**Hand-over after the visit to the supply battalion**

They want a battery-powered, remotely driven cargo robot on four wheels. It takes food, water and spares over the last kilometres, where drivers get shot at. They run and repair the machines themselves, in barns, with hand tools and a stick welder. They will take 150 a year.

What they need:
- Payload 200 kg. Heavy boxes need a floor of 1.3 x 0.65 m, no higher than 500 mm. Up to 40 kg of the load is bulky light goods, 1.0 m wide.
- Empty mass 200 kg, so that four people can drag it free.
- It travels on a trailer bed of 2.0 x 1.4 m under a 1.6 m cover.
- At least 7 km/h, and two hours of laden cruising on firm tracks. Their chargers suit 51.2 V packs.
- Laden, it turns on the spot on hard ground, and climbs and parks on 10 degrees.
- 120 mm of ground clearance, 300 mm of water, and jolts of 3 g. Old wire and netting lie on the tracks. A branch may pull with 200 N at the antenna.
- It stops by itself if the radio link drops, and by hand from either end. A dead robot must roll on tow without anyone opening it.
- Wear parts in the drive change with hand tools.

What it must take:
- Their quad-bike wheels: tyre 22 x 7-10 (560 mm across, 180 mm wide), rim 10 x 6, four studs on 110 mm.
- Their satellite terminal, 270 x 356 x 32 mm, 1.3 kg, with a clear view of the sky.
- Their ball antenna with an M12 stud, a driving camera and an infrared lamp.

Build cost should stay near €12,000. We are a small steel fabrication shop with two machinists, and there is no more than €5,000 for tooling.

---

**What the wheels have to do**

I reckon with 432 kg laden: 200 kg of cargo and 232 kg of machine by my estimate. Each wheel then carries 432 x 9.81 / 4 = 1,060 N.

Climbing 10 degrees takes 52 Nm a wheel, plus about 29 Nm of rolling drag at a coefficient of 0.1. Turning on the spot is harder. With track equal to wheelbase, the scrubbing force lies at 45 degrees to the wheel, so at a grip of 1 each wheel needs 1,060 x 0.707 x 0.28 = 210 Nm. At a grip of 0.7 it needs 147 Nm. This case sizes the drive.

**Turning without steering gear**

Steered wheels would need less torque, but they add knuckles, joints and links that wear in mud, and in their usual form they don't turn on the spot. I fix all four wheels and steer by speed difference. Track and wheelbase are both 1,030 mm, which gives 1,210 mm over the tyres.

**Getting torque to an axle with no room beside it**

The belly rises 20 degrees toward each end so that the robot rides up banks. At the axle its inner face is only 40 mm below the axle line. A right-angle gearbox with a 104 mm body needs 52 mm, so it can't sit on the axle unless the belly is flattened. Hub motors would have to give 210 Nm without this gearing, down in the mud.

Each gearmotor therefore lies lengthwise inside the hull, 192 mm inboard of its axle, and drives it by chain in a closed side bay. A 1 kW, 3,000 rpm motor gives 3.18 Nm. Through 20:1 and 23/12 teeth, at 0.89 efficiency, that is 108 Nm at the wheel, and 217 Nm at peak. Wheel speed is 78 rpm, or 8.3 km/h.

The chain is a sealed motorcycle 530. At peak it pulls 217 / 0.0583 = 3.7 kN against a 40 kN breaking load. A catalogue gearmotor and chain also suit the cost aim better than a special hub reducer.

**An axle that comes out as one piece**

The wheel's centre stands 104 mm outside the outer bearing. A 3 g jolt bends the 30 mm axle by 3,180 N x 0.104 m = 331 Nm, or 125 MPa. Skidding gives 210 + 110 = 320 Nm, nearly the same, and with the 210 Nm of drive torque about 140 MPa. Normalised C45 yields at about 305 MPa, so it takes a single jolt. An R1 fillet eases the step at the bearing, but still about doubles the stress there, and the axle turns under it. Its fatigue strength has to be worked out before release; if it falls short, the axle must be thicker or of a stronger steel.

Two sealed 6206 bearings sit 131 mm apart. The inner one floats. The outer one is held both ways in a turned aluminium cover, because it takes the skid force. It stands outside the hull side, so the outer wall is 3 mm where most of the hull is 2 mm. The cover fits a 128 mm opening and the sprocket is 122 mm across, so axle, sprocket, bearings and cover draw out together.

Wire on the track would wind into the seal. A cup turning with the hub overlaps the cover's boss by 13 mm with a 3 mm gap. The seal runs on a hardened sleeve that can be replaced.

**A sealed hull in steel**

Aluminium sheet would save mass. Steel S235 is cheaper, suits our welders, and can be patched with the battalion's stick welder. That choice costs me the mass target.

The plates are laser-cut, bent where needed and MIG welded, which needs welding jigs but no moulds. The inner bearing's seat and the opening for the cover are bored in line after each chain case is welded, since welding would pull them out of line.

The 51.2 V, 60 Ah pack lies in the middle on a tray 20 mm above the belly, so a shallow dent doesn't reach it. The hull has no vents to the motors. Cruising loses about 300 W, and the skin sheds roughly 25 W/K, so the air inside warms by about 12 K.

**A low floor between the wheels, a wide shelf above them**

One wide deck would have to clear the 560 mm tyres and would miss the 500 mm floor height. I split the basket. The lower tier is 780 mm wide and stands between the tyres, with its 12 mm plywood floor at 424 mm. The upper tier is 1,260 mm wide and passes 85 mm above them.

The frame is 20 x 1.2 mm S355 tube, sawn and welded, with bought mesh. Each deck bearer rests on four feet, 360 mm apart. With 1,000 N spread along it, it sees 30 MPa at a screw hole, or 91 MPa at 3 g. A shelf rail with 20 kg of light goods sees 85 MPa at its vent hole, or 255 MPa at 3 g, if they are spread along it. Standing at its middle they can double that to 510 MPa, and S355 yields at 355 MPa. The rail must get a deeper tube or a prop at mid-length.

**Eyes and antennas on an arch**

A 40 mm square-tube arch in front carries the camera box, the terminal and, on a short mast, the antenna. Flat on the box's lid, the terminal would lie 98 mm below the top of the antenna's ball, which would shade it. It therefore lies on a second tray, 95 mm above the lid on four posts turned from 10 mm hexagon bar, and its face is 1 mm below the ball's top. A 200 N pull at the ball, 706 mm above the cross rail at shelf height, bends one leg by 141 Nm, or 51 MPa. That cross rail, which props the leg, sees about 170 MPa, which its S355 takes.

**Stopping, holding and towing**

Each motor has a 5 Nm spring brake, which is 192 Nm at the wheel against the 52 Nm needed on the slope. A watchdog relay and two latching buttons lie in series and feed the coils of the main contactor and the brake relay. A lost link, a hung program or either button opens both.

The front button faces forward on the arch's right leg. On the camera box's back it would have to be reached round the box. A collar of 101.6 mm tube stands 12 mm beyond the button, so that a branch meets the tube first.

For towing, a T-handle on each side of the rear plate pulls 14 mm, locks, and lifts both brakes of that side.

**Cables**

Supply and signal leads run beside the pack, so it lifts straight out. The leads to the camera head climb inside the right leg. Two M12 plugs part the basket's wiring from the hull's.

**Building and repairing it**

The hull is welded, leak-tested and painted first. Controllers, gearmotors, axle cartridges and chains follow, then the electrics, wheels, basket and head. Battery, lid and deck go in last and come out first.

To change a chain, the wheel comes off and a 136 x 124 mm port behind it opens. The tension screw is reached under the lid, so the deck must come off too. I accept that, because the screw has to push on the gearbox, which lies inside the hull.

**Check against the brief**

The model below still lacks the rear gate that I call for here. It must be in it before release.

- Payload 200 kg: met for an even, standing load. At 3 g a 9 mm deck would sag about 17 mm, and the lid's end screws lie 17 mm below it. The deck is therefore 12 mm thick, which cuts the sag to 17 x (9/12)³ = 7 mm. To be tested. A single heavy box bends it more than an even load, so that has to be tried at 3 g too.
- Light goods: width met, with 1,208 mm between the upper meshes. Strength at 3 g is missed for goods at the middle of the shelf rails, until these are stiffened.
- Floor: size and height met, 1,496 x 736 mm at 424 mm, but loading at that height is missed. Boxes have to be lifted in over the side rails at 910 mm, or through the 225 mm gap above the rear rail at 665 mm, because mesh closes the lower tier all round and the arch stands in front. The rear mesh and the piece of rail above it, from lower post to lower post, must become a gate, so that boxes slide in low. The rail's outer ends carry the shelf and stay; the frame's strength without the middle piece has to be worked out, and so have the gate's hinges and latch.
- Empty mass: missed, 232 kg against 200 kg. Steel and the chain cases are the reason. Can the battalion send five people to drag it? That is 232 / 5 = 46 kg each, against the brief's 50 kg. The gate comes on top, so the first machine has to be weighed.
- Trailer: met, 1,757 x 1,260 x 1,395 mm.
- Speed: met, 8.3 km/h.
- Two hours: 3.07 kWh at an estimated 1.2 kW gives 2.6 hours. To be tested.
- Turning on the spot: 217 Nm against 210 Nm, a margin of 3%. Even at a grip of 0.7 it is above the rated torque, so it is short work. To be tested. Some 15 kg more, gate included, uses the margin up; a 22:1 gearbox would then give 239 Nm and still 7.5 km/h.
- Slope: met, 81 Nm against 108 Nm rated; the brakes hold.
- Clearance: 142 mm under the drain plug on round tyres, which leaves 22 mm for their squash. To be tested laden.
- Water 300 mm: to be tested.
- Jolts: axle and deck bearers hold a single one by the figures above, the shelf rails only under spread goods; fatigue is to be tested, after the sum for the axle.
- Wire and netting: to be tested.
- Branch: met in arch and basket; the bought antenna and the terminal's posts are to be tested.
- Stops and towing: provided for. To be tested. Whether the collar keeps branches from pressing the front button has to be tried in brushwood.
- Hand-tool repair: partly met. Chain, pinion and the whole axle cartridge change with hand tools; the sprocket and bearings are pressed onto the axle and need a puller or a press. We therefore supply ready-pressed cartridges as spares, which cost more than loose parts.
- Wheels, antenna, camera, lamp and charger voltage: met, with four studs on 110 mm, an M12 thread in the mast's cap, a bezel and a bracket on the camera box, and a 51.2 V pack.
- Terminal: met, with its face at 1,394 mm and the ball's top at 1,395 mm. On the box's lid, at 1,297 mm, the ball would shade a patch of sky up to about 23 degrees, seen from the terminal's middle, and higher from its near edge. The antenna's range beside the raised terminal has to be tested.
- Cost €12,000: not costed. Welded steel, the bought drive and the lack of moulds serve it. Bought parts and shop hours have to be added up.
- Tooling €5,000: not shown; welding jigs and the boring fixture have yet to be priced.
- 150 a year: not shown. It means 600 each of axles, hubs, covers, sprockets and pinions for two machinists, whose hours must be reckoned; what doesn't fit has to be bought in.
- Long hard driving: the drives' rated power is estimated to hold for 15 minutes in the sealed hull. Then the controllers cut the current.

design.py (build123d, millimetres) builds the pieces and their assembly, and ends with product, the parts list, where each made piece names the folder of its shop programs. Its other words: bodies: what moves as one, the first standing still; joins: how the copies of a body hold; joints: a tree, each at 0 in the pose drawn; couples: gears, screws, belts and cables; rolls: how it runs on the floor; cables: drawn only; order: each copy with the way it comes from, and how far; show: about six seconds of the product at work; along: threaded on before the wire is fixed; carries: the load of its use; yearly: how many are made in a year; spec: the ratings, loads, sizes and flows of such a product; drives: what moves each axis; tools: tool points with their payload. Part 1 of 4:

FILE: design.py
"""Four-wheel skid-steer cargo robot. Forward is -y, its left is +x; the origin is on the floor midway between the wheels."""
from collections import namedtuple
from math import asin, atan2, cos, degrees, floor, hypot, radians, sin, tan

from build123d import *


# ---- Wheels
TYRE_R, TYRE_W, TREAD_PITCHES = 280, 180, 17
TRACK, WHEELBASE = 1030, 1030
AXLE_Y, AXLE_Z = WHEELBASE / 2, TYRE_R
BEAD_R, RIM_W, RIM_FLANGE_R = 127, 152, 145  # 10 x 6 inch rim
DISC_T, DISC_OFFSET = 3, 15
STUD_CIRCLE, STUD_SEAT, STUDS = 110, 12, 4  # quad-bike pattern 4/110
CORNERS = {"front left": (1, -1), "front right": (-1, -1), "rear right": (-1, 1), "rear left": (1, 1)}
SIDES = (1, -1)
CLEAR = {3: 3.4, 4: 4.5, 5: 5.5, 6: 6.6, 8: 9, 10: 11}  # ISO 273 medium
PITCH = {6: 1, 8: 1.25, 10: 1.5, 12: 1.75}  # ISO 261 coarse
CLINCH_HOLE = {4: 5.4, 6: 8.7}
WELD_NUT = (17, 8, 12.5)  # DIN 929 M10: across flats, height, hole in the sheet

# ---- Hull
SHEET, PLATE = 2, 6
OUTER_T = 3  # the outer walls carry the overhung wheel bearings and the skid force
HULL_L = 1200
HULL_W, BELLY_W, HULL_BOTTOM, HULL_TOP = 754, 536, 150, 388
SLOPE, BELLY_NOSE, BAY_NOSE = 20, 268, 198
END_Y, WALL_TOP = HULL_L / 2 - SHEET, HULL_TOP - SHEET
INNER_X, OUTER_X = BELLY_W / 2, HULL_W / 2 - OUTER_T
BAY_W = OUTER_X - INNER_X - SHEET
BAY_X = OUTER_X - BAY_W / 2
WINDOW_L, WINDOW_Z = 420, (180, 366)
LIMBER_L, LIMBER_Z = 24, (154, 162)  # a slot under the window drains the controllers' well into the belly
HATCH, LID, LID_T, LID_EDGE = (460, 1120), (512, 1172), 2, 12  # the lid's long edges are turned up
FOAM_T, FOAM_GAP, FOAM_HOLE = 3, 2, 13  # foam gaskets are squeezed by a third, down to the washers in their holes
RING_T, RING_GAP, RING_HOLE = 1.5, 1.2, 6  # flat rubber under the panel units, squeezed by 20 %; its holes clear the studs' collars
LID_SCREW_X, LID_SCREW_Y = (HATCH[0] + LID[0]) / 4, (HATCH[1] + LID[1]) / 4
LID_SCREWS = [(s * LID_SCREW_X, LID_SCREW_Y * k / 5) for s in SIDES for k in range(-5, 6, 2)] + [(k * LID_SCREW_X / 2, e * LID_SCREW_Y) for k in (-1, 0, 1) for e in SIDES]
TOW_X, TOW_Z, TOW_H, TOW_REACH, TOW_HOLE = 292, 303, 46, 36, 18
TOW_BAR_H, TOW_BAR_T = 50, 5  # backs each eye from wall to wall
BULKHEAD_Y = 234  # closes each chain case toward the controllers
STRAP_X, STRAP_Z, CORNER_STRAP = 359, 340, (26, 86, 3)
PLUG_X, PLUG_Z, PLUG_WASHER_T = (BELLY_W + HULL_W) / 4, 265, 2  # the chains are oiled through these plugs
BONDED_LIP = 1.2  # a bonded washer is drawn with its rubber lip unsqueezed, this many times as thick as it sits
DRAIN_AT = (200, 0)
BOSS_D, BOSS_H = 16, 20
BLIND_BOSS_H, BLIND_THREAD, BLIND_DRILL, FOOT_THREAD, ARCH_THREAD = 27, 17, 21, 8, 10  # the bosses that carry basket and arch
GUSSET_T, GUSSET_TIP, GUSSET_FOOT_Z = 4, 20, TOW_Z - 15  # carries the basket's tail, and reaches down onto the tow bar

# ---- Wheel drive. In a corner's frame x runs from the axle toward the hull's middle and z outward from the centre plane.
ChainWheel = namedtuple("ChainWheel", "teeth tip nose hub length bore")  # from the nose's end: nose, teeth, hub
CHAIN_PITCH, ROLLER_D, CHAIN_PLATE, CHAIN_INSIDE, LINKS = 15.875, 10.16, (15, 2.4), 9.53, 42  # ISO 10190 motorcycle chain 530
AXLE_D, COLLAR_D, AXLE_THREAD, AXLE_PITCH, RELIEF = 30, 38, 20, 1.5, (17.6, 4)
GEARBOX_SHAFT, GEARBOX_SHAFT_L, SHIM = 25, 50, (35, 2)  # the shims behind the pinion, 1 to 3 thick in all, bring it in line with the sprocket
SPROCKET, PINION, CENTRES, REDUCTION = ChainWheel(23, 122, 2, 46, 72, AXLE_D), ChainWheel(12, 68, 8, 42, 50, GEARBOX_SHAFT), 192, 20
NOSE_D, TOOTH_W, TOOTH_SEAT_R, TOOTH_FLANK, TOOTH_CHAMFER = 40, 8.7, 5.2, 8, (1, 4)
SPROCKET_HOLE, SPROCKET_HOLE_CIRCLE, SPROCKET_HOLES = 18, 74, 8
JOURNAL_D, HUB_SEAT_D = AXLE_D + 0.01, AXLE_D - 0.03  # k5 under bearings and sprocket, f7 under sleeve, cup and hub
COLLAR_FILLET = 1  # at the outer bearing, where the axle is bent most; the largest that a 6206 clears
KEY, KEY_PLAY, SPROCKET_KEY_L, HUB_KEY_L, PINION_KEY_L = (8, 7, 4), 0.3, 63, 70, 45  # DIN 6885 A: width, height, depth in the shaft
END_THREAD, END_THREAD_L, END_DRILL, END_WASHER = 10, 22, 28, (37, 5)  # DIN 332 tapped centre hole in axle and gearbox shaft
BEARING_D, BEARING_W, BEARING_RING_D, BEARING_SHOULDER = 62, 16, 40.4, 55  # 6206-2RS in H7 seats
BEARING_BOSS, BEARING_PASSAGE = (75, 18), 64  # the inner bearing floats in this boss; the hole in the wall behind it
CIRCLIP_D, CIRCLIP_T, CIRCLIP_GROOVE = 65, 2, 2.15  # DIN 472 62 x 2
SLEEVE_D, SLEEVE_L, SLEEVE_LEAD = 40, 14, (37, 3)  # the seal's track, and its lead-in to DIN 3760
SEAL_D, SEAL_W, SEAL_LIP_BORE = 52, 7, 46  # DIN 3760 40 x 52 x 7
GEARBOX_CIRCLE, GEARBOX_FLANGE, GEARBOX_SPIGOT, TENSION = 100, 120, (48, 10), 12
GEARBOX_BOLTS = [(GEARBOX_CIRCLE / 2 * i, GEARBOX_CIRCLE / 2 * j) for i, j in ((1, 0), (0, 1), (-1, 0), (0, -1))]  # each lies 11 clear of the chain
GEARBOX_BODY, MOTOR_AXIS, MOTOR_D, MOTOR_SPAN, BRAKE_D, BRAKE_L = 104, -65, 110, (60, 190), 84, 36
FAN_D, FAN_L, COWL_D, COWL_LAP, COWL_L = 100, 10, 114, 12, 51
LEVER_AT, LEVER_R, LEVER_W, YOKE_R, LEVER_PIN, RELEASE_TRAVEL = MOTOR_SPAN[1] + 24, 78, 8, (44, 47), 6, 14  # a brake's hand release works either way
OPENING, COVER, FRAME_T, COVER_T, COVER_CIRCLE, COVER_HOLES = 128, 160, 8, 8, 144, 8
SPIGOT_D, SPIGOT_BORE, COVER_D, COVER_BOSS = OPENING - 0.05, 116, COVER - 2, 76  # the spigot is f7 in the frame's H8
GROOVE_D, GROOVE_W, GROOVE_AT, CORD = 124, 3.15, 2.5, 2.5  # for an O-ring 123 x 2.5: squeezed by 20 %, 78 % full
PORT, PORT_R, PORT_COVER, PORT_COVER_R, PORT_COVER_T, PORT_SCREWS = (136, 124), 40, (160, 148), 12, 3, (132, 120)  # reaches pinion, chain and gearbox bolts
DOUBLER_W, DOUBLER_H, DOUBLER_T, DOUBLER_L = 146, 22, 3, END_Y - BULKHEAD_Y
DOUBLER_AT = AXLE_Y - END_Y + DOUBLER_L / 2
LUG, LUG_T, LUG_AT, JACK_AT = (30, 22), 10, 104, 11
CUP_Z, CUP_D, CUP_SKIRT, CUP_WALL, CUP_SLEEVE = 433, 88, 16, 3, 44
HUB_D, HUB_END = 80, 605
HUB_FLANGE, HUB_BORE_L, HUB_RECESS, HUB_WASHER = (136, 12), 82, 56, (21, 50, 6)  # DIN 6340 washer
SPROCKET_Z = INNER_X + SHEET + BEARING_BOSS[1]
INNER_BEARING_Z, TOOTH_Z = SPROCKET_Z - BEARING_W, SPROCKET_Z + SPROCKET.nose
PINION_Z = TOOTH_Z - PINION.nose
COVER_Z, SLEEVE_Z = HULL_W / 2 + FRAME_T, CUP_Z - SLEEVE_L
OUTER_BEARING_Z, SEAL_Z = SLEEVE_Z - BEARING_W, CUP_Z - 3 - SEAL_W
DISC_Z = TRACK / 2 - DISC_OFFSET
HUB_Z = DISC_Z - HUB_FLANGE[1]
HUB_L, CUP_L = HUB_END - HUB_Z, HUB_Z - CUP_Z
AXLE_START = INNER_BEARING_Z + 1
COLLAR = (SPROCKET_Z + SPROCKET.length - AXLE_START, OUTER_BEARING_Z - AXLE_START)
JOURNAL_END, SEAT_END, AXLE_L = SLEEVE_Z - 1 - AXLE_START, HUB_Z + HUB_BORE_L - 2 - AXLE_START, HUB_END - 1 - AXLE_START
KEYWAYS = [(COLLAR[0] - SPROCKET.length / 2, SPROCKET_KEY_L), (HUB_Z + HUB_BORE_L / 2 - AXLE_START, HUB_KEY_L)]  # middle, length

# ---- Basket
Tube = namedtuple("Tube", "size wall length start end", defaults=((0, 0), (0, 0)))  # the ends' (mitre, bevel)
TUBE, TUBE_WALL, TUBE_CORNER, VENT = 20, 1.2, 1.5, 4  # corner radius in wall thicknesses
BASKET_L, BASKET_Y, LOWER_W, UPPER_W = 1540, 55, 780, 1260
FOOT, FOOT_X, FOOT_BOLT_X = (56, 36, 4), 291, 305  # the feet stand over the inner walls
FLOAT = 3  # the holes between the two weldments are this much over their screws
BASE_Z, SHELF_Z, RAIL_Z = HULL_TOP + FOOT[2] + TUBE / 2, 655, 900
FRONT_Y, REAR_Y = BASKET_Y - BASKET_L / 2, BASKET_Y + BASKET_L / 2
LOWER_X, UPPER_X, CROSS_Y = (LOWER_W - TUBE) / 2, (UPPER_W - TUBE) / 2, (FRONT_Y + TUBE / 2, REAR_Y - TUBE / 2)
BEARER_X, TAIL_BEARER_Y, FOOT_Y = 281, 722, (-540, -180, 180, 540)  # the bearers leave the hatch free
FOOT_BOLTS = [(s * FOOT_BOLT_X, y) for s in SIDES for y in FOOT_Y]
TAIL_FOOT_X, TAIL_FOOT_Y = LOWER_X - TUBE / 2, 780  # two more feet lie under the side rails' tails
TAIL_BOLT_X = TAIL_FOOT_X - (FOOT_BOLT_X - FOOT_X)
TAIL_BOLTS = [(s * TAIL_BOLT_X, TAIL_FOOT_Y) for s in SIDES]
BRACE_RUN = 195
LONG_RAIL = Tube(TUBE, TUBE_WALL, BASKET_L)
SHELF_RAIL = Tube(TUBE, TUBE_WALL, BASKET_L - 2 * TUBE)
WIDE_RAIL = Tube(TUBE, TUBE_WALL, UPPER_W - 2 * TUBE)
BASE_RAIL = Tube(TUBE, TUBE_WALL, LOWER_W - 2 * TUBE)
TAIL_BEARER = Tube(TUBE, TUBE_WALL, 2 * BEARER_X - TUBE)
LOWER_POST = Tube(TUBE, TUBE_WALL, SHELF_Z - BASE_Z - TUBE)
UPPER_POST = Tube(TUBE, TUBE_WALL, RAIL_Z - SHELF_Z - TUBE)
BRACE = Tube(TUBE, TUBE_WALL, hypot(BRACE_RUN, BRACE_RUN), (-45, 0), (45, 0))
FLOOR_MEMBER, FLOOR_MEMBER_Y = Tube(30, 1.5, BELLY_W), 243
MESH_PITCH, WIRE, CRIMP, CRIMPS_A_PITCH = 62.5, 3, 1.4, 5
MESH_T = WIRE + 2 * CRIMP
MESH_LAP = 15
DECK, DECK_T, DECK_R = (BASE_RAIL.length - 4, SHELF_RAIL.length - 4), 12, 8
DECK_SCREW_PITCH, DECK_HOLE, DECK_SINK, RIVET_NUT = 340, 7, (12, 4), (9, 10, 15)  # rivet nut M6: hole, head, length
DECK_SCREWS = [(s * BEARER_X, BASKET_Y + k * DECK_SCREW_PITCH) for s in SIDES for k in range(-2, 3)]
FINGER_HOLE, FINGER_HOLES = 30, [(s * 150, 660) for s in SIDES]  # to lift the deck by

# ---- Arch and what it carries
ARCH_TUBE, ARCH_WALL, ARCH_W, ARCH_TOP, SHOULDER_RUN = 40, 1.5, 520, 1260, 46
LEG_X, ARCH_Y, BAR_Z = (ARCH_W - ARCH_TUBE) / 2, FRONT_Y - ARCH_TUBE / 2, ARCH_TOP - ARCH_TUBE / 2
LEG_Z, LEG_CUT, ARCH_FOOT_Z = 366, 55, 360
KNEE_Z = BAR_Z - SHOULDER_RUN
LEG = Tube(ARCH_TUBE, ARCH_WALL, KNEE_Z - LEG_Z, (0, -LEG_CUT), (22.5, 0))
RIGHT_LEG = LEG._replace(end=(-22.5, 0))
SHOULDER = Tube(ARCH_TUBE, ARCH_WALL, hypot(SHOULDER_RUN, SHOULDER_RUN), (-22.5, 0), (22.5, 0))
TOP_BAR = Tube(ARCH_TUBE, ARCH_WALL, 2 * (LEG_X - SHOULDER_RUN), (-22.5, 0), (22.5, 0))
ARCH_FOOT = Tube(ARCH_TUBE, ARCH_WALL, -FRONT_Y - HULL_L / 2 - PLATE)
LEG_CAP, LEG_DRAIN_AT = (39, 68), -25
FOOT_PLATE, FOOT_PLATE_DROP, FOOT_BOLT_PITCH, FOOT_BOLT_DROP, FOOT_PLATE_HOLE = (60, 84), 16, 30, 42, 30
ARCH_BOLTS = [(s * LEG_X + k * FOOT_BOLT_PITCH / 2, ARCH_FOOT_Z - FOOT_BOLT_DROP) for s in SIDES for k in SIDES]
CABLE_HOLE, GROMMET, GLAND_HOLE = 16, (12, 7), 16.2  # a grommet's hole and bore
ARCH_GROMMET, LEG_HOLE_Z, BAR_HOLE_X = (22, 14), 394, -40  # the leads' M12 plugs pass these holes before the split grommets go in
HEAD_SOCKET_AT, M12_PLUG = (-190, 362), (17, 8, 48)  # diameter, and its ends above the socket's seat
BOX_W, BOX_Y, BOX_Z, BOX_T, BOX_FLANGE = 160, (-890, -568), 1100, 1.5, 26
BOX_L, BOX_H, BOX_MID = BOX_Y[1] - BOX_Y[0], ARCH_TOP - BOX_Z, sum(BOX_Y) / 2
CROSS_BAR_Z, UPRIGHT_X, UPRIGHT_Y, STRUT_SLOPE = 881, (BOX_W + TUBE) / 2, ARCH_Y - (ARCH_TUBE - TUBE) / 2, 17
CROSS_BAR = Tube(TUBE, TUBE_WALL, ARCH_W - 2 * ARCH_TUBE)
UPRIGHT = Tube(TUBE, TUBE_WALL, ARCH_TOP - ARCH_TUBE - CROSS_BAR_Z - TUBE / 2)
STRUT_RUN = UPRIGHT_Y - TUBE / 2 - BOX_Y[0] - 2
STRUT = Tube(TUBE, TUBE_WALL, STRUT_RUN / cos(radians(STRUT_SLOPE)), (STRUT_SLOPE, 0), (STRUT_SLOPE, 0))
STRUT_Z = ARCH_TOP - TUBE / 2 / cos(radians(STRUT_SLOPE)) - STRUT_RUN * tan(radians(STRUT_SLOPE))
MAST_Z, MAST_TOP, BALL_D, BALL_Z = KNEE_Z + ARCH_TUBE / 2 / sin(radians(45)), 1294, 68, 1361
MAST, MAST_CAP_T, ANTENNA_THREAD = Tube(30, ARCH_WALL, MAST_TOP - MAST_Z, (-45, 0)), 12, 12
TERMINAL, TERMINAL_Y, TERMINAL_R, TERMINAL_PAD_T = (270, 356, 32), -734, 8, 3
TERMINAL_POST = (10, 95, 8)  # across flats, height, stud; the posts lift the terminal level with the antenna's ball
TERMINAL_TRAY_Z = ARCH_TOP + SHEET + TERMINAL_POST[1]
TERMINAL_Z = TERMINAL_TRAY_Z + SHEET + TERMINAL_PAD_T
TERMINAL_LEAD = (25, -640)
TRAY_SCREW_X, TRAY_SCREW_IN = 55, 17
TERMINAL_SCREWS = [(s * TRAY_SCREW_X, BOX_MID + e * (BOX_L / 2 - TRAY_SCREW_IN)) for s in SIDES for e in SIDES]
TAPE_X, TAPE_W, TAPE_T = 115, 24, 0.8
BEZEL, BEZEL_STEPS, LENS_D, LENS_RING, CAMERA_SCREWS, BEZEL_SCREW = (100, 102, 22), ((84, 6), (68, 8)), 26, (44, 10), 52, (30, 15)
BEZEL_Z = BOX_Z + BOX_T + BEZEL[1] / 2
LAMP_D, LAMP_SPAN, LAMP_Y, LAMP_Z, LAMP_TILT = 66, (-35, 25), -800, 1054, 22
BRACKET_W, BRACKET_STRIP, BRACKET_SCREW_X = 68, 20, 16
LAMP_LEAD = (-48, -670)
LINK, LINK_AT, LINK_SCREWS = (80, 110, 28), (25, -640), (60, 90)
RADIO, RADIO_Z, RADIO_LEAD_Z, FILM_T = (48, 22, 80), 1148, 1180, 1
RADIO_Y, RADIO_SOCKET, RADIO_STUDS, RADIO_FLANGE = FRONT_Y + RADIO[1] / 2, 6, 40, 4
TIE_Z, TIE_TAIL, TIE_BAND = 674, (8, -13, -110), (4.8, 1.2)

# ---- Electrics
BATTERY, BATTERY_PAD_T, BATTERY_STEP, POLE_AT, POLE_H, DATA_Z = (240, 450, 190), 3, (60, 30), (70, 195), 14, 150  # its terminals lie in a step
GRIP_Y, GRIP_POCKET, GRIP_D = 120, (120, 76, 55), 18
BATTERY_TRAY_T, BATTERY_TRAY_H, BATTERY_RAIL_X = 1.5, 30, 65  # the rails hold the tray 20 above the belly, which may be dented so far
BATTERY_Z = HULL_BOTTOM + SHEET + TUBE + BATTERY_TRAY_T + BATTERY_PAD_T
BATTERY_TOP = BATTERY_Z + BATTERY[2]
HOLD_Y, HOLD_W, HOLD_BOLT_X, HOLD_FOOT, HOLD_T = 60, 25, 152, 12, 3
HOLD_PAD, HOLD_PAD_R, HOLD_GAP = (220, HOLD_W, 6), 3, 4  # foam, squeezed by a third
BATTERY_RAIL, HOLD_X = Tube(TUBE, TUBE_WALL, 2 * FLOOR_MEMBER_Y - FLOOR_MEMBER.size), BATTERY[0] / 2 + 1.5
HOLD_BOLTS = [(s * HOLD_BOLT_X, e * HOLD_Y) for e in SIDES for s in SIDES]
LANE_X, LANE_END, BRAKE_LANE_Z, POWER_LANE_Z, THROUGH_LANE_Z, SIGNAL_Z = 135, BATTERY[1] / 2 + 15, 268, 313, 334.5, 345  # cables run beside the battery, so that it lifts straight out
CLIPS = {1: (BRAKE_LANE_Z, POWER_LANE_Z, THROUGH_LANE_Z), -1: (BRAKE_LANE_Z, THROUGH_LANE_Z)}  # on the rear and the front strap
CONTROLLER, CONTROLLER_AT, CONTROLLER_SCREWS, SOCKET_PITCH, SOCKET_H = (170, 80, 45), (115, 202), (150, 56), 26, 8
CONTROLLER_HOLES = [(e * CONTROLLER_AT[0] + i * CONTROLLER_SCREWS[0] / 2, CONTROLLER_AT[1] + j * CONTROLLER_SCREWS[1] / 2) for e in SIDES for i in SIDES for j in SIDES]
SOCKET_Y = {name: CONTROLLER_AT[0] + k * SOCKET_PITCH for name, k in (("minus", -2.5), ("plus", -1.5), ("signal", 0.5), ("Hall", 1.5), ("phases", 2.5))}
LEAD_AT = {**{name: AXLE_Y - CENTRES - SOCKET_Y[name] for name in ("phases", "Hall")}, "brake": MOTOR_SPAN[1] + 10}
TRAY, TRAY_Y, TRAY_BOLTS = (430, 164), 470, (404, 138)
MAIN_FUSE_AT, CONTACTOR_AT, AUX_FUSE_AT, BRAKE_RELAY_AT, FUSE_BLOCK_AT, MINUS_BAR_AT = (135, 30), (0, 30), (-125, 40), (-125, 0), (75, -45), (-95, -45)
EARS = {"Main fuse": 104, "Contactor": 76, "Aux fuse": 60, "Brake relay": 98, "Fuse block": 116, "Minus bar": 150, "Converter": 88, "Board box": 146}  # pitch of each unit's two screws
POWER_UNITS = [("Main fuse", MAIN_FUSE_AT), ("Contactor", CONTACTOR_AT), ("Aux fuse", AUX_FUSE_AT), ("Brake relay", BRAKE_RELAY_AT), ("Fuse block", FUSE_BLOCK_AT), ("Minus bar", MINUS_BAR_AT)]
CONVERTER_X, EAR_T = 145, 4
CONTROL_UNITS = [("Converter", (CONVERTER_X, 0)), ("Converter", (-CONVERTER_X, 0)), ("Board box", (0, 0))]
POWER_SCREWS, CONTROL_SCREWS = ([(x + s * EARS[name] / 2, y) for name, (x, y) in units for s in SIDES] for units in (POWER_UNITS, CONTROL_UNITS))
SWITCH_Z, ISOLATOR_X, STOP_SOCKET_X, CHARGE_X, BREATHER_X = 332, 70, 140, -110, -20
RELEASE_X, RELEASE_Z, RELEASE_GUIDE = INNER_X + MOTOR_AXIS, AXLE_Z + LEVER_R, (-30, 16)  # each handle lies in line with the two brake levers of its side
LEVER_Y = AXLE_Y - CENTRES - LEVER_AT
ISOLATOR_HOLE, ISOLATOR_FLANGE, ISOLATOR_SCREWS, CHARGE_HOLE, CHARGE_FLANGE, CHARGE_SCREWS, BREATHER_HOLE = 53, (68, 68), 56, 29, (62, 38), 50, 12.2
STOP_BOX, STOP_MUSHROOM, STOP_SCREWS, STOP_HOLE = (68, 68, 54), 31, 48, 22
STOP_PLATE_W, STOP_PLATE_T, FRONT_STOP_PLATE = 70, 3, (110, 110)
TAIL_STOP, HEAD_STOP = (350, REAR_Y - 65, 850), (50 - LEG_X, ARCH_Y - ARCH_TUBE / 2 - STOP_PLATE_T, 1000)  # one button under the rear top rail, one on the front of the arch's right leg
STOP_COLLAR = (97.6, 101.6, STOP_BOX[2] + STOP_MUSHROOM + 12)  # bore, outside, length; it stands 12 beyond the front button
HEAD_LEAD = (3, HEAD_STOP[2] - 45)  # where the front button's lead leaves the leg: in front of the leg's middle, and its height
STOP_LEAD_D, STOP_LEAD_Y = 5, CROSS_Y[1]
PANEL_STUDS = [(ISOLATOR_X + i * ISOLATOR_SCREWS / 2, SWITCH_Z + j * ISOLATOR_SCREWS / 2) for i in SIDES for j in SIDES] + [(CHARGE_X + i * CHARGE_SCREWS / 2, SWITCH_Z) for i in SIDES]
BOARD, BOARD_T, BOARD_R, BOARD_Z = (110, 80), 1.6, 2, 8
BOARD_HOLES = [(51 * i, 36 * j) for i in (-1, 0, 1) for j in SIDES]
CASE, CASE_WALL, CASE_LID_T, CASE_LID_SCREWS, CASE_PILOT = (128, 104, 44), 2.4, 3, (119, 95), 2.4
CASE_NOTCH = (100, 22)  # in both long walls: room for fingers while the lid is off, and the leads' way out
PLUGS = {"front left": (-37, -31), "front right": (37, -31), "rear left": (-13, -31), "rear right": (13, -31),
         "head": (-36, 31), "battery": (-14, 31), "stop": (10, 31), "coil": (25, 31), "supply": (39, 31)}  # the board's sockets
BOTTOM = (Align.CENTER, Align.CENTER, Align.MIN)


def grid(a, b=None):
    """The four corners of a rectangle of holes."""
    return [(i * a / 2, j * (b or a) / 2) for i in SIDES for j in SIDES]


def polar(r, angle):
    return Vector(r * cos(radians(angle)), r * sin(radians(angle)))


def knee(nose):
    """How far from the middle a floor starts to rise toward its nose."""
    return END_Y - (nose - HULL_BOTTOM) / tan(radians(SLOPE))


def folded(points, thickness, radius):
    """Section of a bent strip: the points run along one face, and the metal lies to their left."""
    near = [Vector(*p) for p in points]
    normals = [Vector(a.Y - b.Y, b.X - a.X).normalized() for a, b in zip(near, near[1:])]
    pairs = list(zip(normals[:1] + normals, normals + normals[-1:]))
    far = [p + (m + n) * (thickness / (1 + m.dot(n))) for p, (m, n) in zip(near, pairs)]
    with BuildSketch() as section:
        Polygon(*near, *far[::-1], align=None)
        for p, q, (m, n) in list(zip(near, far, pairs))[1:-1]:
            outer, inner = (p, q) if m.cross(n).Z > 0 else (q, p)
            fillet(section.vertices().sort_by_distance(outer)[0], radius + thickness)
            fillet(section.vertices().sort_by_distance(inner)[0], radius)
    return section.sketch


def turned(points):
    """Half section for a revolve about z, from (diameter, z)."""
    with BuildSketch(Plane.XZ) as section:
        Polygon(*[(d / 2, z) for d, z in points], align=None)
    return section.sketch


def plate(size, thickness, corner, holes=(), window=None):
    """A flat rectangle with round corners; holes are (diameter, places)."""
    with BuildPart() as part:
        with BuildSketch():
            RectangleRounded(*size, corner)
            if window:
                RectangleRounded(*window, mode=Mode.SUBTRACT)
            for d, places in holes:
                with Locations(*places):
                    Circle(d / 2, mode=Mode.SUBTRACT)
        extrude(amount=thickness)
    return part.part


def tube(cut, holes=(), sink=0):
    """Square tube along z with sawn ends; holes are (point on a face, way in, diameter), each through one wall, countersunk to sink."""
    r = TUBE_CORNER * cut.wall
    with BuildPart() as part:
        with BuildSketch(Plane.XY.offset(-cut.size)):
            RectangleRounded(cut.size, cut.size, r)
            RectangleRounded(cut.size - 2 * cut.wall, cut.size - 2 * cut.wall, r - cut.wall, mode=Mode.SUBTRACT)
        extrude(amount=cut.length + 2 * cut.size)
        for z, angles, keep in ((0, cut.start, Keep.TOP), (cut.length, cut.end, Keep.BOTTOM)):
            split(bisect_by=Plane((0, 0, z), z_dir=(*(-tan(radians(a)) for a in angles), 1)), keep=keep)
        for at, way, d in holes:
            with Locations(Plane(at, z_dir=way)):
                Cylinder(d / 2, 3 * cut.wall, mode=Mode.SUBTRACT)
                if sink:
                    Cone(sink / 2, d / 2, (sink - d) / 2, align=BOTTOM, mode=Mode.SUBTRACT)
    return part.part


def vent(cut):
    """The hole that lets air out of a tube that is welded shut."""
    return [((0, cut.size / 2, cut.length / 2), (0, -1, 0), VENT)]


# ---- Hull pieces
def floor_line(nose):
    return [(-END_Y, nose - HULL_BOTTOM), (-knee(nose), 0), (knee(nose), 0), (END_Y, nose - HULL_BOTTOM)]


BELLY_LINE, BAY_LINE = floor_line(BELLY_NOSE), floor_line(BAY_NOSE)


def make_belly():
    with BuildPart() as part:
        extrude(folded(BELLY_LINE, SHEET, SHEET), BELLY_W / 2, both=True)
        with Locations(Plane.XZ * Pos(DRAIN_AT[1], -DRAIN_AT[0])):
            Hole(WELD_NUT[2] / 2, 2 * SHEET)  # drain
    return part.part


def make_bay_floor():
    with BuildPart() as part:
        extrude(folded(BAY_LINE, SHEET, SHEET), BAY_W / 2, both=True)
    return part.part


def wall_outline():
    """A side wall, about the middle of the axle line."""
    with BuildSketch() as outline:
        Polygon(*[(y, z + HULL_BOTTOM - AXLE_Z) for y, z in BAY_LINE], (END_Y, WALL_TOP - AXLE_Z), (-END_Y, WALL_TOP - AXLE_Z), align=None)
    return outline.sketch


WALL_ENDS = (Pos(-AXLE_Y, 0), Pos(AXLE_Y, 0) * Rot(0, 0, 180))


def gearbox_slots():
    """The gearmotor slides in these to tension its chain."""
    with BuildSketch() as slots:
        with Locations((CENTRES, 0)):
            SlotCenterToCenter(TENSION, GEARBOX_SPIGOT[0] + 0.5)
            with Locations(*GEARBOX_BOLTS):
                SlotCenterToCenter(TENSION, CLEAR[8])
    return slots.sketch


def make_inner_wall():
    with BuildPart() as part:
        with BuildSketch():
            add(wall_outline())
            with Locations((0, sum(WINDOW_Z) / 2 - AXLE_Z)):
                RectangleRounded(WINDOW_L, WINDOW_Z[1] - WINDOW_Z[0], 20, mode=Mode.SUBTRACT)
            with Locations((DRAIN_AT[1], sum(LIMBER_Z) / 2 - AXLE_Z)):
                SlotOverall(LIMBER_L, LIMBER_Z[1] - LIMBER_Z[0], mode=Mode.SUBTRACT)
            with Locations(*WALL_ENDS):
                Circle(BEARING_PASSAGE / 2, mode=Mode.SUBTRACT)
                add(gearbox_slots(), mode=Mode.SUBTRACT)
        extrude(amount=SHEET)
    return part.part


def make_outer_wall():
    with BuildPart() as part:
        with BuildSketch():
            add(wall_outline())
            with Locations(*WALL_ENDS):
                Circle(OPENING / 2 + SHEET, mode=Mode.SUBTRACT)  # leaves a step for the frame's weld
                with Locations((CENTRES, 0)):
                    RectangleRounded(*PORT, PORT_R, mode=Mode.SUBTRACT)
                    with Locations(*grid(*PORT_SCREWS)):
                        Circle(CLINCH_HOLE[6] / 2, mode=Mode.SUBTRACT)
            with Locations(*[(y, z - AXLE_Z) for y, z in CONTROLLER_HOLES]):
                Circle(CLEAR[5] / 2, mode=Mode.SUBTRACT)
        extrude(amount=OUTER_T)
    return part.part


def end_plate(holes):
    """Closes the belly and both bays; x across, y the height above the floor."""
    with BuildPart() as part:
        with BuildSketch():
            half = [(INNER_X, BELLY_NOSE), (INNER_X, BAY_NOSE), (HULL_W / 2, BAY_NOSE), (HULL_W / 2, WALL_TOP)]
            Polygon(*half, *[(-x, z) for x, z in half[::-1]], align=None)
            for d, places in [(WELD_NUT[2], [(s * PLUG_X, PLUG_Z) for s in SIDES]), *holes]:
                with Locations(*places):
                    Circle(d / 2, mode=Mode.SUBTRACT)
        extrude(amount=SHEET)
    return part.part


def make_front_plate():
    return end_plate([(CLEAR[ARCH_THREAD], ARCH_BOLTS), (GLAND_HOLE, [HEAD_SOCKET_AT])])


def make_rear_plate():
    units = ((ISOLATOR_HOLE, ISOLATOR_X), (GLAND_HOLE, STOP_SOCKET_X), (CHARGE_HOLE, CHARGE_X), (BREATHER_HOLE, BREATHER_X))
    return end_plate([*[(d, [(x, SWITCH_Z)]) for d, x in units], (GLAND_HOLE, [(s * RELEASE_X, RELEASE_Z) for s in SIDES])])


def make_top_plate():
    return plate((HULL_W, HULL_L), SHEET, 1, [(CLINCH_HOLE[6], LID_SCREWS), (CLEAR[FOOT_THREAD], FOOT_BOLTS)], (*HATCH, 20))


def channel(width, height):
    return [(-width / 2, height), (-width / 2, 0), (width / 2, 0), (width / 2, height)]


LID_LINE, DOUBLER_LINE = channel(LID[0] + 4 * LID_T, LID_EDGE), channel(DOUBLER_W, DOUBLER_H)


def make_lid():
    with BuildPart() as part:
        extrude(folded(LID_LINE, LID_T, LID_T), LID[1] / 2, both=True)
        with Locations(*[Plane.XZ * Pos(x, y) for x, y in LID_SCREWS]):
            Hole(CLEAR[6] / 2, 2 * LID_T)
    return part.part


def make_lid_gasket():
    return plate(LID, FOAM_T, 5, [(FOAM_HOLE, LID_SCREWS)], (*HATCH, 20))


def make_wall_doubler():  # a channel from end plate to bulkhead that takes the moment of the chain's pull
    with BuildPart() as part:
        extrude(folded(DOUBLER_LINE, DOUBLER_T, DOUBLER_T), DOUBLER_L / 2, both=True)
        with BuildSketch(Plane((0, 0, -DOUBLER_AT), x_dir=(0, 0, 1), z_dir=(0, 1, 0))):
            Circle(BEARING_BOSS[0] / 2 + 0.25)
            add(gearbox_slots())
        extrude(amount=DOUBLER_T, mode=Mode.SUBTRACT)
    return part.part


def make_bulkhead():
    return plate((BAY_W, WALL_TOP - HULL_BOTTOM - SHEET), SHEET, 3)


def make_tow_bar():
    return plate((BAY_W - DOUBLER_T, TOW_BAR_H), TOW_BAR_T, 2)


COVER_SCREWS = [polar(COVER_CIRCLE / 2, (k + 0.5) * 360 / COVER_HOLES) for k in range(COVER_HOLES)]


def make_cover_frame():  # welded on outside, so that the wall closes its tapped holes
    with BuildPart() as part:
        revolve(turned([(OPENING, 0), (COVER, 0), (COVER, FRAME_T), (OPENING + 2, FRAME_T), (OPENING, FRAME_T - 1 / tan(radians(30)))]), Axis.Z)
        with Locations(*COVER_SCREWS):
            Hole(6 / 2)  # M6
    return part.part


def make_bearing_boss():
    across, length = BEARING_BOSS
    with BuildPart() as part:
        revolve(turned([(BEARING_D, 0), (across, 0), (across, length - 0.5), (across - 1, length), (BEARING_D + 2, length), (BEARING_D, length - 1)]), Axis.Z)
    return part.part


SEAT_Z, SHOULDER_Z, LIP_Z, BOSS_Z = (z - COVER_Z for z in (OUTER_BEARING_Z, SLEEVE_Z, SEAL_Z, SEAL_Z + SEAL_W))
SPIGOT_SIDE = [(SPIGOT_D - 2, -FRAME_T), (SPIGOT_D, 1 - FRAME_T), (SPIGOT_D, 0), (COVER_D - 1, 0), (COVER_D, 0.5)]
BOSS_SIDE = [(COVER_D, COVER_T - 1), (COVER_D - 2, COVER_T), (COVER_BOSS + 6, COVER_T), (COVER_BOSS, COVER_T + 3), (COVER_BOSS, BOSS_Z - 1), (COVER_BOSS - 2, BOSS_Z)]
SEAL_SEAT = [(SEAL_D + 1, BOSS_Z), (SEAL_D, BOSS_Z - 1), (SEAL_D, LIP_Z), (SEAL_LIP_BORE, LIP_Z)]  # H8
BEARING_SEAT = [(SEAL_LIP_BORE, SHOULDER_Z + 2), (BEARING_SHOULDER, SHOULDER_Z + 2), (BEARING_SHOULDER, SHOULDER_Z), (BEARING_D, SHOULDER_Z), (BEARING_D, SEAT_Z - 7),
                (BEARING_D + 2, SEAT_Z - 9), (BEARING_D + 2, 0), (SPIGOT_BORE, 0), (SPIGOT_BORE, -FRAME_T)]


def ring_section(inside, outside, start, end):
    return turned([(inside, start), (outside, start), (outside, end), (inside, end)])


def make_drive_cover():  # holds the outer bearing both ways, and the seal outside it
    with BuildPart() as part:
        revolve(turned(SPIGOT_SIDE + BOSS_SIDE + SEAL_SEAT + BEARING_SEAT), Axis.Z)
        revolve(ring_section(GROOVE_D, OPENING, -GROOVE_AT - GROOVE_W, -GROOVE_AT), Axis.Z, mode=Mode.SUBTRACT)
        revolve(ring_section(BEARING_SHOULDER, CIRCLIP_D, SEAT_Z - CIRCLIP_GROOVE, SEAT_Z), Axis.Z, mode=Mode.SUBTRACT)
        with Locations(*COVER_SCREWS):
            Hole(CLEAR[6] / 2)
    return part.part


def make_port_cover():
    return plate(PORT_COVER, PORT_COVER_T, PORT_COVER_R, [(CLEAR[6], grid(*PORT_SCREWS))])


def make_port_gasket():
    return plate(PORT_COVER, FOAM_T, PORT_COVER_R, [(FOAM_HOLE, grid(*PORT_SCREWS))], (*PORT, PORT_R))


def make_tow_eye():
    with BuildPart() as part:
        with BuildSketch() as outline:
            Rectangle(TOW_REACH, TOW_H, align=(Align.MIN, Align.CENTER))
            fillet(outline.vertices().group_by(Axis.X)[-1], TOW_HOLE)
            with Locations((TOW_REACH / 2, 0)):
                Circle(TOW_HOLE / 2, mode=Mode.SUBTRACT)
        extrude(amount=PLATE)
    return part.part


def make_corner_strap():
    return plate(CORNER_STRAP[:2], CORNER_STRAP[2], 2)


def make_tail_gusset():  # from the rear plate to a foot boss; y is the height above the floor
    reach, top = TAIL_FOOT_Y - FOOT_THREAD - HULL_L / 2, HULL_TOP - 1
    with BuildPart() as part:
        with BuildSketch():
            Polygon((0, GUSSET_FOOT_Z), (GUSSET_TIP, GUSSET_FOOT_Z), (reach, top - GUSSET_TIP), (reach, top), (0, top), align=None)
        extrude(amount=GUSSET_T)
    return part.part


def make_tension_lug():
    with BuildPart() as part:
        with BuildSketch() as outline:
            Rectangle(*LUG, align=(Align.CENTER, Align.MIN))
            fillet(outline.vertices().group_by(Axis.Y)[-1], 6)
            with Locations((0, JACK_AT)):
                Circle(8 / 2, mode=Mode.SUBTRACT)  # M8
        extrude(amount=LUG_T)
    return part.part


def make_weld_boss():
    with BuildPart() as part:
        Cylinder(BOSS_D / 2, BOSS_H, align=BOTTOM)
        chamfer(part.edges().sort_by(Axis.Z)[-1], 0.5)
        Hole(6 / 2)  # M6
    return part.part


def blind_boss(thread):
    """Welded all round behind a hole in the skin, which it keeps tight; the mouth is at the top."""
    core, top = round(thread - PITCH[thread], 1), BLIND_BOSS_H
    with BuildPart() as part:
        revolve(turned([(0, 0), (2 * thread, 0), (2 * thread, top - 0.5), (2 * thread - 1, top), (thread, top), (thread, top - BLIND_THREAD), (core, top - BLIND_THREAD),
                        (core, top - BLIND_DRILL), (0, top - BLIND_DRILL - core / 2 / tan(radians(59)))]), Axis.Z)
    return part.part


def make_foot_boss():
    return blind_boss(FOOT_THREAD)


def make_arch_boss():
    return blind_boss(ARCH_THREAD)


def make_floor_member():
    return tube(FLOOR_MEMBER, vent(FLOOR_MEMBER))


# ---- Wheel drive pieces
AXLE_PROFILE = [(JOURNAL_D - 2, 0), (JOURNAL_D, 1), (JOURNAL_D, COLLAR[0]), (COLLAR_D - 1, COLLAR[0]), (COLLAR_D, COLLAR[0] + 0.5),
                (COLLAR_D, COLLAR[1] - 0.5), (COLLAR_D - 1, COLLAR[1]), (JOURNAL_D, COLLAR[1]), (JOURNAL_D, JOURNAL_END), (HUB_SEAT_D, JOURNAL_END + 1),
                (HUB_SEAT_D, SEAT_END - 1), (HUB_SEAT_D - 2, SEAT_END), (RELIEF[0], SEAT_END), (RELIEF[0], SEAT_END + RELIEF[1]),
                (AXLE_THREAD, SEAT_END + RELIEF[1]), (AXLE_THREAD, AXLE_L - 1.5), (AXLE_THREAD - 3, AXLE_L)]
CENTRE_HOLE, END_MOUTH = (5, 60), 13  # mouth and angle; the mouth of the tapped one


def make_axle():
    with BuildPart() as part:
        slope, core = 2 * tan(radians(CENTRE_HOLE[1] / 2)), END_THREAD - PITCH[END_THREAD]
        tapped_end = [(0, END_DRILL + core / 2 / tan(radians(59))), (core, END_DRILL), (core, END_THREAD_L), (END_THREAD, END_THREAD_L), (END_THREAD, (END_MOUTH - END_THREAD) / slope), (END_MOUTH, 0)]
        revolve(turned([*tapped_end, *AXLE_PROFILE, (CENTRE_HOLE[0], AXLE_L), (0, AXLE_L - CENTRE_HOLE[0] / slope)]), Axis.Z)
        fillet(part.edges().filter_by(GeomType.CIRCLE).sort_by_distance((0, 0, COLLAR[1]))[0], COLLAR_FILLET)
        with BuildSketch(Plane.YZ.offset(AXLE_D / 2 - KEY[2])):
            for middle, length in KEYWAYS:
                with Locations((0, middle)):
                    SlotOverall(length, KEY[0], rotation=90)
        extrude(amount=KEY[1], mode=Mode.SUBTRACT)
    return part.part


def keyway_top(bore):
    return bore / 2 - KEY[2] + KEY[1] + KEY_PLAY


def keyway(bore):
    with BuildSketch() as slot:
        Rectangle(keyway_top(bore), KEY[0], align=(Align.MIN, Align.CENTER))
    return slot.sketch


def pitch_radius(teeth):
    return CHAIN_PITCH / 2 / sin(radians(180 / teeth))


def tooth_gap(teeth):
    """ISO 606 gap on the x axis: the end of the roller's seat, the flank's centre and the flank's end, on the +y side."""
    seat, flank = 180 - (130 - 90 / teeth) / 2, 0.12 * ROLLER_D * (teeth + 2)
    roller = Vector(pitch_radius(teeth), 0)
    centre = roller + polar(TOOTH_SEAT_R + flank, seat)
    return roller + polar(TOOTH_SEAT_R, seat), centre, centre + polar(flank, seat - 180 + degrees(TOOTH_FLANK / flank))


def sprocket_profile(wheel):
    """(diameter, z) from the nose's end to the hub's."""
    (side, depth), near, far = TOOTH_CHAMFER, wheel.nose, wheel.nose + TOOTH_W
    return [(NOSE_D, 0), (NOSE_D, near), (wheel.tip - 2 * depth, near), (wheel.tip, near + side), (wheel.tip, far - side), (wheel.tip - 2 * depth, far),
            (wheel.hub, far), (wheel.hub, wheel.length - 1), (wheel.hub - 2, wheel.length)]


def sprocket(wheel):
    """A gap lies on the -x axis, the keyway on +x."""
    (seat_end, centre, flank_end), bore = tooth_gap(wheel.teeth), wheel.bore
    with BuildPart() as part:
        revolve(turned([(bore, 0.5), (bore + 1, 0), *sprocket_profile(wheel), (bore + 1, wheel.length), (bore, wheel.length - 0.5)]), Axis.Z)
        with BuildSketch(mode=Mode.PRIVATE) as gap:
            with BuildLine():
                flank = RadiusArc(seat_end, flank_end, -(centre - seat_end).length)
                mirror(flank, Plane.XZ)
                ThreePointArc(seat_end, (pitch_radius(wheel.teeth) - TOOTH_SEAT_R, 0), (seat_end.X, -seat_end.Y))
                Polyline(flank_end, (wheel.tip / 2 + 4, 0), (flank_end.X, -flank_end.Y))
            make_face()
        with BuildSketch(Plane.XY.offset(wheel.nose)):
            with PolarLocations(0, wheel.teeth, 180):
                add(gap.sketch)
        extrude(amount=TOOTH_W, mode=Mode.SUBTRACT)
        extrude(keyway(bore), wheel.length, mode=Mode.SUBTRACT)
    return part.part


WEB_HOLES = [polar(SPROCKET_HOLE_CIRCLE / 2, (k + 0.5) * 360 / SPROCKET_HOLES) for k in range(SPROCKET_HOLES)]


def make_sprocket():
    with BuildPart() as part:
        add(sprocket(SPROCKET))
        with Locations(*WEB_HOLES):
            Hole(SPROCKET_HOLE / 2)
    return part.part


def make_pinion():
    return sprocket(PINION)


def make_pinion_washer():  # also closes the axle's inner end
    with BuildPart() as part:
        Cylinder(END_WASHER[0] / 2, END_WASHER[1], align=BOTTOM)
        Hole(CLEAR[END_THREAD] / 2)
    return part.part


SLEEVE_OUTSIDE = [(SLEEVE_LEAD[0], 0), (SLEEVE_D, SLEEVE_LEAD[1]), (SLEEVE_D, SLEEVE_L)]
SLEEVE_INSIDE = [(AXLE_D, SLEEVE_L), (AXLE_D, 0.5), (AXLE_D + 1, 0)]


def make_seal_sleeve():  # goes in from the seal's closed side, taper first
    with BuildPart() as part:
        revolve(turned(SLEEVE_OUTSIDE + SLEEVE_INSIDE), Axis.Z)
    return part.part


HUB_OUTSIDE = [(HUB_FLANGE[0] - 2, 0), (HUB_FLANGE[0], 1), (HUB_FLANGE[0], HUB_FLANGE[1] - 1), (HUB_FLANGE[0] - 2, HUB_FLANGE[1]),
               (HUB_D, HUB_FLANGE[1]), (HUB_D, HUB_L - 2), (HUB_D - 4, HUB_L)]
HUB_INSIDE = [(HUB_RECESS + 2, HUB_L), (HUB_RECESS, HUB_L - 1), (HUB_RECESS, HUB_BORE_L), (AXLE_D, HUB_BORE_L), (AXLE_D, 1), (AXLE_D + 2, 0)]
STUD_PLACES = [polar(STUD_CIRCLE / 2, 45 + k * 360 / STUDS) for k in range(STUDS)]


def make_hub():
    with BuildPart() as part:
        revolve(turned(HUB_OUTSIDE + HUB_INSIDE), Axis.Z)
        extrude(keyway(AXLE_D), HUB_BORE_L, mode=Mode.SUBTRACT)
        with Locations(*STUD_PLACES):
            Hole(STUD_SEAT / 2)
    return part.part


CUP_OUTSIDE = [(CUP_D - 1, -CUP_SKIRT), (CUP_D, 0.5 - CUP_SKIRT), (CUP_D, CUP_WALL), (CUP_D - 2, CUP_WALL + 1), (CUP_SLEEVE, CUP_WALL + 1), (CUP_SLEEVE, CUP_L - 1), (CUP_SLEEVE - 2, CUP_L)]
CUP_INSIDE = [(AXLE_D, CUP_L), (AXLE_D, 1), (AXLE_D + 2, 0), (CUP_D - 2 * CUP_WALL, 0), (CUP_D - 2 * CUP_WALL, -CUP_SKIRT)]


def make_guard_cup():  # spaces the hub, and its skirt keeps strands out of the bearing
    with BuildPart() as part:
        revolve(turned(CUP_OUTSIDE + CUP_INSIDE), Axis.Z)
    return part.part


# ---- Basket and arch pieces
BEARER_HOLES = [((0, -TUBE / 2, SHELF_RAIL.length / 2 + y - BASKET_Y), (0, 1, 0), RIVET_NUT[0]) for x, y in DECK_SCREWS if x > 0]
LEG_HOLES = [((ARCH_TUBE / 2, 0, LEG_HOLE_Z - LEG_Z), (-1, 0, 0), ARCH_GROMMET[0]), ((ARCH_TUBE / 2, -HEAD_LEAD[0], HEAD_LEAD[1] - LEG_Z), (-1, 0, 0), GROMMET[0])]
SHOULDER_HOLES = [((ARCH_TUBE / 2, 0, ARCH_TUBE / 2), (-1, 0, 0), VENT)]  # drains the mast
TOP_BAR_HOLES = [((-ARCH_TUBE / 2, 0, TOP_BAR.length / 2 - BAR_HOLE_X), (1, 0, 0), ARCH_GROMMET[0])]


def make_long_rail():
    return tube(LONG_RAIL)


def make_shelf_rail():
    return tube(SHELF_RAIL, vent(SHELF_RAIL))


def make_wide_rail():
    return tube(WIDE_RAIL, vent(WIDE_RAIL))


def make_base_rail():
    return tube(BASE_RAIL, vent(BASE_RAIL))


def make_deck_bearer():
    return tube(SHELF_RAIL, BEARER_HOLES, RIVET_NUT[1])


def make_tail_bearer():
    return tube(TAIL_BEARER, vent(TAIL_BEARER))


STOP_PLATE_TOP = RAIL_Z - TUBE / 2 - STOP_PLATE_T - TAIL_STOP[2]
STOP_LINE = [(0, -STOP_PLATE_W / 2), (0, STOP_PLATE_TOP), (REAR_Y - TAIL_STOP[1], STOP_PLATE_TOP)]


def stop_holes():
    with BuildSketch() as holes:
        Circle(STOP_HOLE / 2)
        with Locations(*grid(STOP_SCREWS)):
            Circle(CLEAR[4] / 2)
    return holes.sketch


def make_front_stop_plate():  # welded to the right leg's front, and reaches inward past it
    return plate(FRONT_STOP_PLATE, STOP_PLATE_T, 10, [(STOP_HOLE, [(0, 0)]), (CLEAR[4], grid(STOP_SCREWS))])


def make_stop_collar():  # keeps branches off the front button
    return washer(*STOP_COLLAR)


def make_stop_plate():  # an angle under the rear top rail
    with BuildPart() as part:
        extrude(folded(STOP_LINE, STOP_PLATE_T, STOP_PLATE_T), STOP_PLATE_W / 2, both=True)
        extrude(Plane.YZ * stop_holes(), -STOP_PLATE_T, mode=Mode.SUBTRACT)
    return part.part


def make_lower_post():
    return tube(LOWER_POST, vent(LOWER_POST))


def make_upper_post():
    return tube(UPPER_POST, vent(UPPER_POST))


def make_brace():
    return tube(BRACE, vent(BRACE))


def make_basket_foot():
    return plate(FOOT[:2], FOOT[2], 4, [(FOOT_THREAD + FLOAT, [(FOOT_BOLT_X - FOOT_X, 0)])])


def make_deck():
    with BuildPart() as part:
        Box(*DECK, DECK_T, align=BOTTOM)
        fillet(part.edges().filter_by(Axis.Z), DECK_R)
        with Locations(*[(x, y - BASKET_Y, DECK_T) for x, y in DECK_SCREWS]):
            CounterBoreHole(DECK_HOLE / 2, DECK_SINK[0] / 2, DECK_SINK[1])
        with Locations(*[(x, y - BASKET_Y) for x, y in FINGER_HOLES]):
            Hole(FINGER_HOLE / 2)
    return part.part


def make_left_leg():
    return tube(LEG)


def make_right_leg():
    return tube(RIGHT_LEG, LEG_HOLES)


def make_left_shoulder():
    return tube(SHOULDER, SHOULDER_HOLES)


def make_right_shoulder():
    return tube(SHOULDER)


def make_top_bar():
    return tube(TOP_BAR, TOP_BAR_HOLES)


def make_arch_foot():
    return tube(ARCH_FOOT)


def make_cross_bar():
    return tube(CROSS_BAR, vent(CROSS_BAR))

def make_upright():
    return tube(UPRIGHT, vent(UPRIGHT))


def make_strut():
    return tube(STRUT)


def make_mast():
    return tube(MAST)


def make_mast_cap():
    return plate((MAST.size, MAST.size), MAST_CAP_T, 3, [(ANTENNA_THREAD, [(0, 0)])])


def make_leg_cap():
    return plate(LEG_CAP, SHEET, 2, [(VENT, [(0, LEG_DRAIN_AT)])])


def make_foot_plate():
    return plate(FOOT_PLATE, PLATE, 5, [(FOOT_PLATE_HOLE, [(0, FOOT_PLATE_DROP)]), (ARCH_THREAD + FLOAT, [(s * FOOT_BOLT_PITCH / 2, FOOT_PLATE_DROP - FOOT_BOLT_DROP) for s in SIDES])])


BOX_LINE = channel(BOX_W, BOX_H)
BOX_END_LINE = [(0, BOX_T), (0, BOX_H), (-BOX_FLANGE, BOX_H)]
BEZEL_SCREWS = [(s * BEZEL_SCREW[0], BOX_Y[0] + BEZEL_SCREW[1]) for s in SIDES]
BRACKET_SCREWS = [(s * BRACKET_SCREW_X, LAMP_Y) for s in SIDES]
LINK_HOLES = [(LINK_AT[0] + x, LINK_AT[1] + y) for x, y in grid(*LINK_SCREWS)]


def make_camera_box():
    """Floor and sides; z runs forward from the middle."""
    with BuildPart() as part:
        extrude(folded(BOX_LINE, BOX_T, BOX_T), BOX_L / 2, both=True)
        with Locations((0, BOX_H, BOX_MID - ARCH_Y)):
            Box(2 * BOX_W, 2 * ARCH_TUBE, ARCH_TUBE + 0.4, mode=Mode.SUBTRACT)  # the top bar passes here
        with BuildSketch(Plane.XZ):
            for d, places in ((CLEAR[3], BEZEL_SCREWS), (CLINCH_HOLE[4], BRACKET_SCREWS), (CLEAR[4], LINK_HOLES), (GROMMET[0], [LAMP_LEAD])):
                with Locations(*[(x, BOX_MID - y) for x, y in places]):
                    Circle(d / 2)
        extrude(amount=-BOX_T, mode=Mode.SUBTRACT)
        with Locations(Plane.YZ.offset(BOX_W / 2) * Pos(RADIO_LEAD_Z - BOX_Z, BOX_MID - RADIO_Y)):
            Hole(GROMMET[0] / 2, 2 * BOX_T)
    return part.part


def box_end():
    with BuildPart() as part:
        extrude(folded(BOX_END_LINE, BOX_T, BOX_T), BOX_W / 2 - BOX_T, both=True)
        chamfer(part.edges().filter_by(Axis.X).group_by(Axis.Y)[0], BOX_T)
        with Locations(*[Plane.XZ.offset(-BOX_H) * Pos(-TRAY_SCREW_IN, s * TRAY_SCREW_X) for s in SIDES]):
            Hole(CLINCH_HOLE[4] / 2, 2 * BOX_T)
    return part.part


def make_box_back():
    return box_end()


def make_box_front():
    with BuildPart() as part:
        add(box_end())
        with Locations((0, BOX_T, 0)):
            Box(4 * BOX_T, 2 * BEZEL[1] + 0.8, BEZEL[0] + 0.8, mode=Mode.SUBTRACT)
    return part.part


def make_camera_bezel():
    with BuildPart() as part:
        Box(*BEZEL, align=BOTTOM)
        fillet(part.edges().filter_by(Axis.Z), 3)
        for size, depth in BEZEL_STEPS:
            with BuildSketch(Plane.XY.offset(BEZEL[2])):
                RectangleRounded(size, size, 4)
            extrude(amount=-depth, mode=Mode.SUBTRACT)
        with Locations((0, 0, BEZEL[2])):
            CounterBoreHole(LENS_D / 2, LENS_RING[0] / 2, LENS_RING[1])
        with Locations(*grid(CAMERA_SCREWS)):
            Hole(CLEAR[3] / 2)
        with Locations(*[Plane.XZ.offset(BEZEL[1] / 2) * Pos(s * BEZEL_SCREW[0], BEZEL[2] - BEZEL_SCREW[1]) for s in SIDES]):
            Hole(CASE_PILOT / 2, 10)
    return part.part


BRACKET_DROP = BOX_Z - LAMP_Z
BRACKET_LINE = [(x * (BRACKET_W / 2 + SHEET), y * (BRACKET_DROP + BRACKET_STRIP / 2)) for x, y in ((-1, 1), (-1, 0), (1, 0), (1, 1))]


def make_lamp_bracket():
    with BuildPart() as part:
        extrude(folded(BRACKET_LINE, SHEET, SHEET), BRACKET_STRIP / 2, both=True)
        fillet(part.edges().filter_by(Axis.X).group_by(Axis.Y)[-1], 8)
        with Locations(Plane.YZ * Pos(BRACKET_DROP, 0)):
            Hole(CLEAR[5] / 2)
        with Locations(*[Plane.XZ * Pos(s * BRACKET_SCREW_X, 0) for s in SIDES]):
            Hole(CLEAR[4] / 2, 2 * SHEET)
    return part.part


def under_terminal(thickness, screw_hole):
    return plate(TERMINAL[:2], thickness, 5, [(d, [(x, y - TERMINAL_Y) for x, y in places]) for d, places in ((screw_hole, TERMINAL_SCREWS), (CABLE_HOLE, [TERMINAL_LEAD]))])


def make_terminal_post():
    """z = 0 on the lid; the stud below goes into the camera box's nut."""
    across, length, reach = TERMINAL_POST
    with BuildPart() as part:
        revolve(turned([*shank(4, reach), (0, 0)]), Axis.Z)
        extrude(hexagon(across), length)
        with Locations((0, 0, length)):
            Hole(3.3 / 2, 14)
            Hole(4 / 2, 10)  # M4
    return part.part


def make_terminal_tray():  # a second one is the camera box's lid
    return under_terminal(SHEET, CLEAR[4])


def make_terminal_pad():
    return under_terminal(TERMINAL_PAD_T, 10)


# ---- Pieces that hold the electrics
HOLD_LINE = [(s * x, y) for s, way in ((-1, 1), (1, -1)) for x, y in
             [(HOLD_BOLT_X + HOLD_FOOT, 0), (HOLD_X, 0), (HOLD_X, BATTERY_TOP + HOLD_GAP - HULL_BOTTOM - SHEET - BOSS_H)][::way]]
BATTERY_TRAY_LINE = channel(BATTERY_RAIL.length, BATTERY_TRAY_H)


def make_battery_strap():
    with BuildPart() as part:
        extrude(folded(HOLD_LINE, HOLD_T, HOLD_T), HOLD_W / 2, both=True)
        with Locations(*[Plane.XZ * Pos(s * HOLD_BOLT_X, 0) for s in SIDES]):
            Hole(CLEAR[6] / 2, 2 * HOLD_T)
    return part.part


def make_battery_rail():
    return tube(BATTERY_RAIL, vent(BATTERY_RAIL))


def make_battery_tray():
    with BuildPart() as part:
        extrude(folded(BATTERY_TRAY_LINE, BATTERY_TRAY_T, BATTERY_TRAY_T), BATTERY[0] / 2, both=True)
    return part.part


def make_battery_pad():
    return plate(BATTERY[:2], BATTERY_PAD_T, 10)


def make_strap_pad():
    return plate(HOLD_PAD[:2], HOLD_PAD[2], HOLD_PAD_R)


def make_isolator_gasket():
    return plate(ISOLATOR_FLANGE, RING_T, 6, [(ISOLATOR_HOLE, [(0, 0)]), (RING_HOLE, grid(ISOLATOR_SCREWS))])


def make_socket_gasket():
    return plate(CHARGE_FLANGE, RING_T, 8, [(CHARGE_HOLE, [(0, 0)]), (RING_HOLE, [(s * CHARGE_SCREWS / 2, 0) for s in SIDES])])


def make_power_tray():
    return plate(TRAY, SHEET, 8, [(CLEAR[6], grid(*TRAY_BOLTS)), (CLINCH_HOLE[4], POWER_SCREWS)])


def make_control_tray():
    return plate(TRAY, SHEET, 8, [(CLEAR[6], grid(*TRAY_BOLTS)), (CLINCH_HOLE[4], CONTROL_SCREWS)])


def make_control_board():
    return plate(BOARD, BOARD_T, BOARD_R, [(3.2, BOARD_HOLES)])
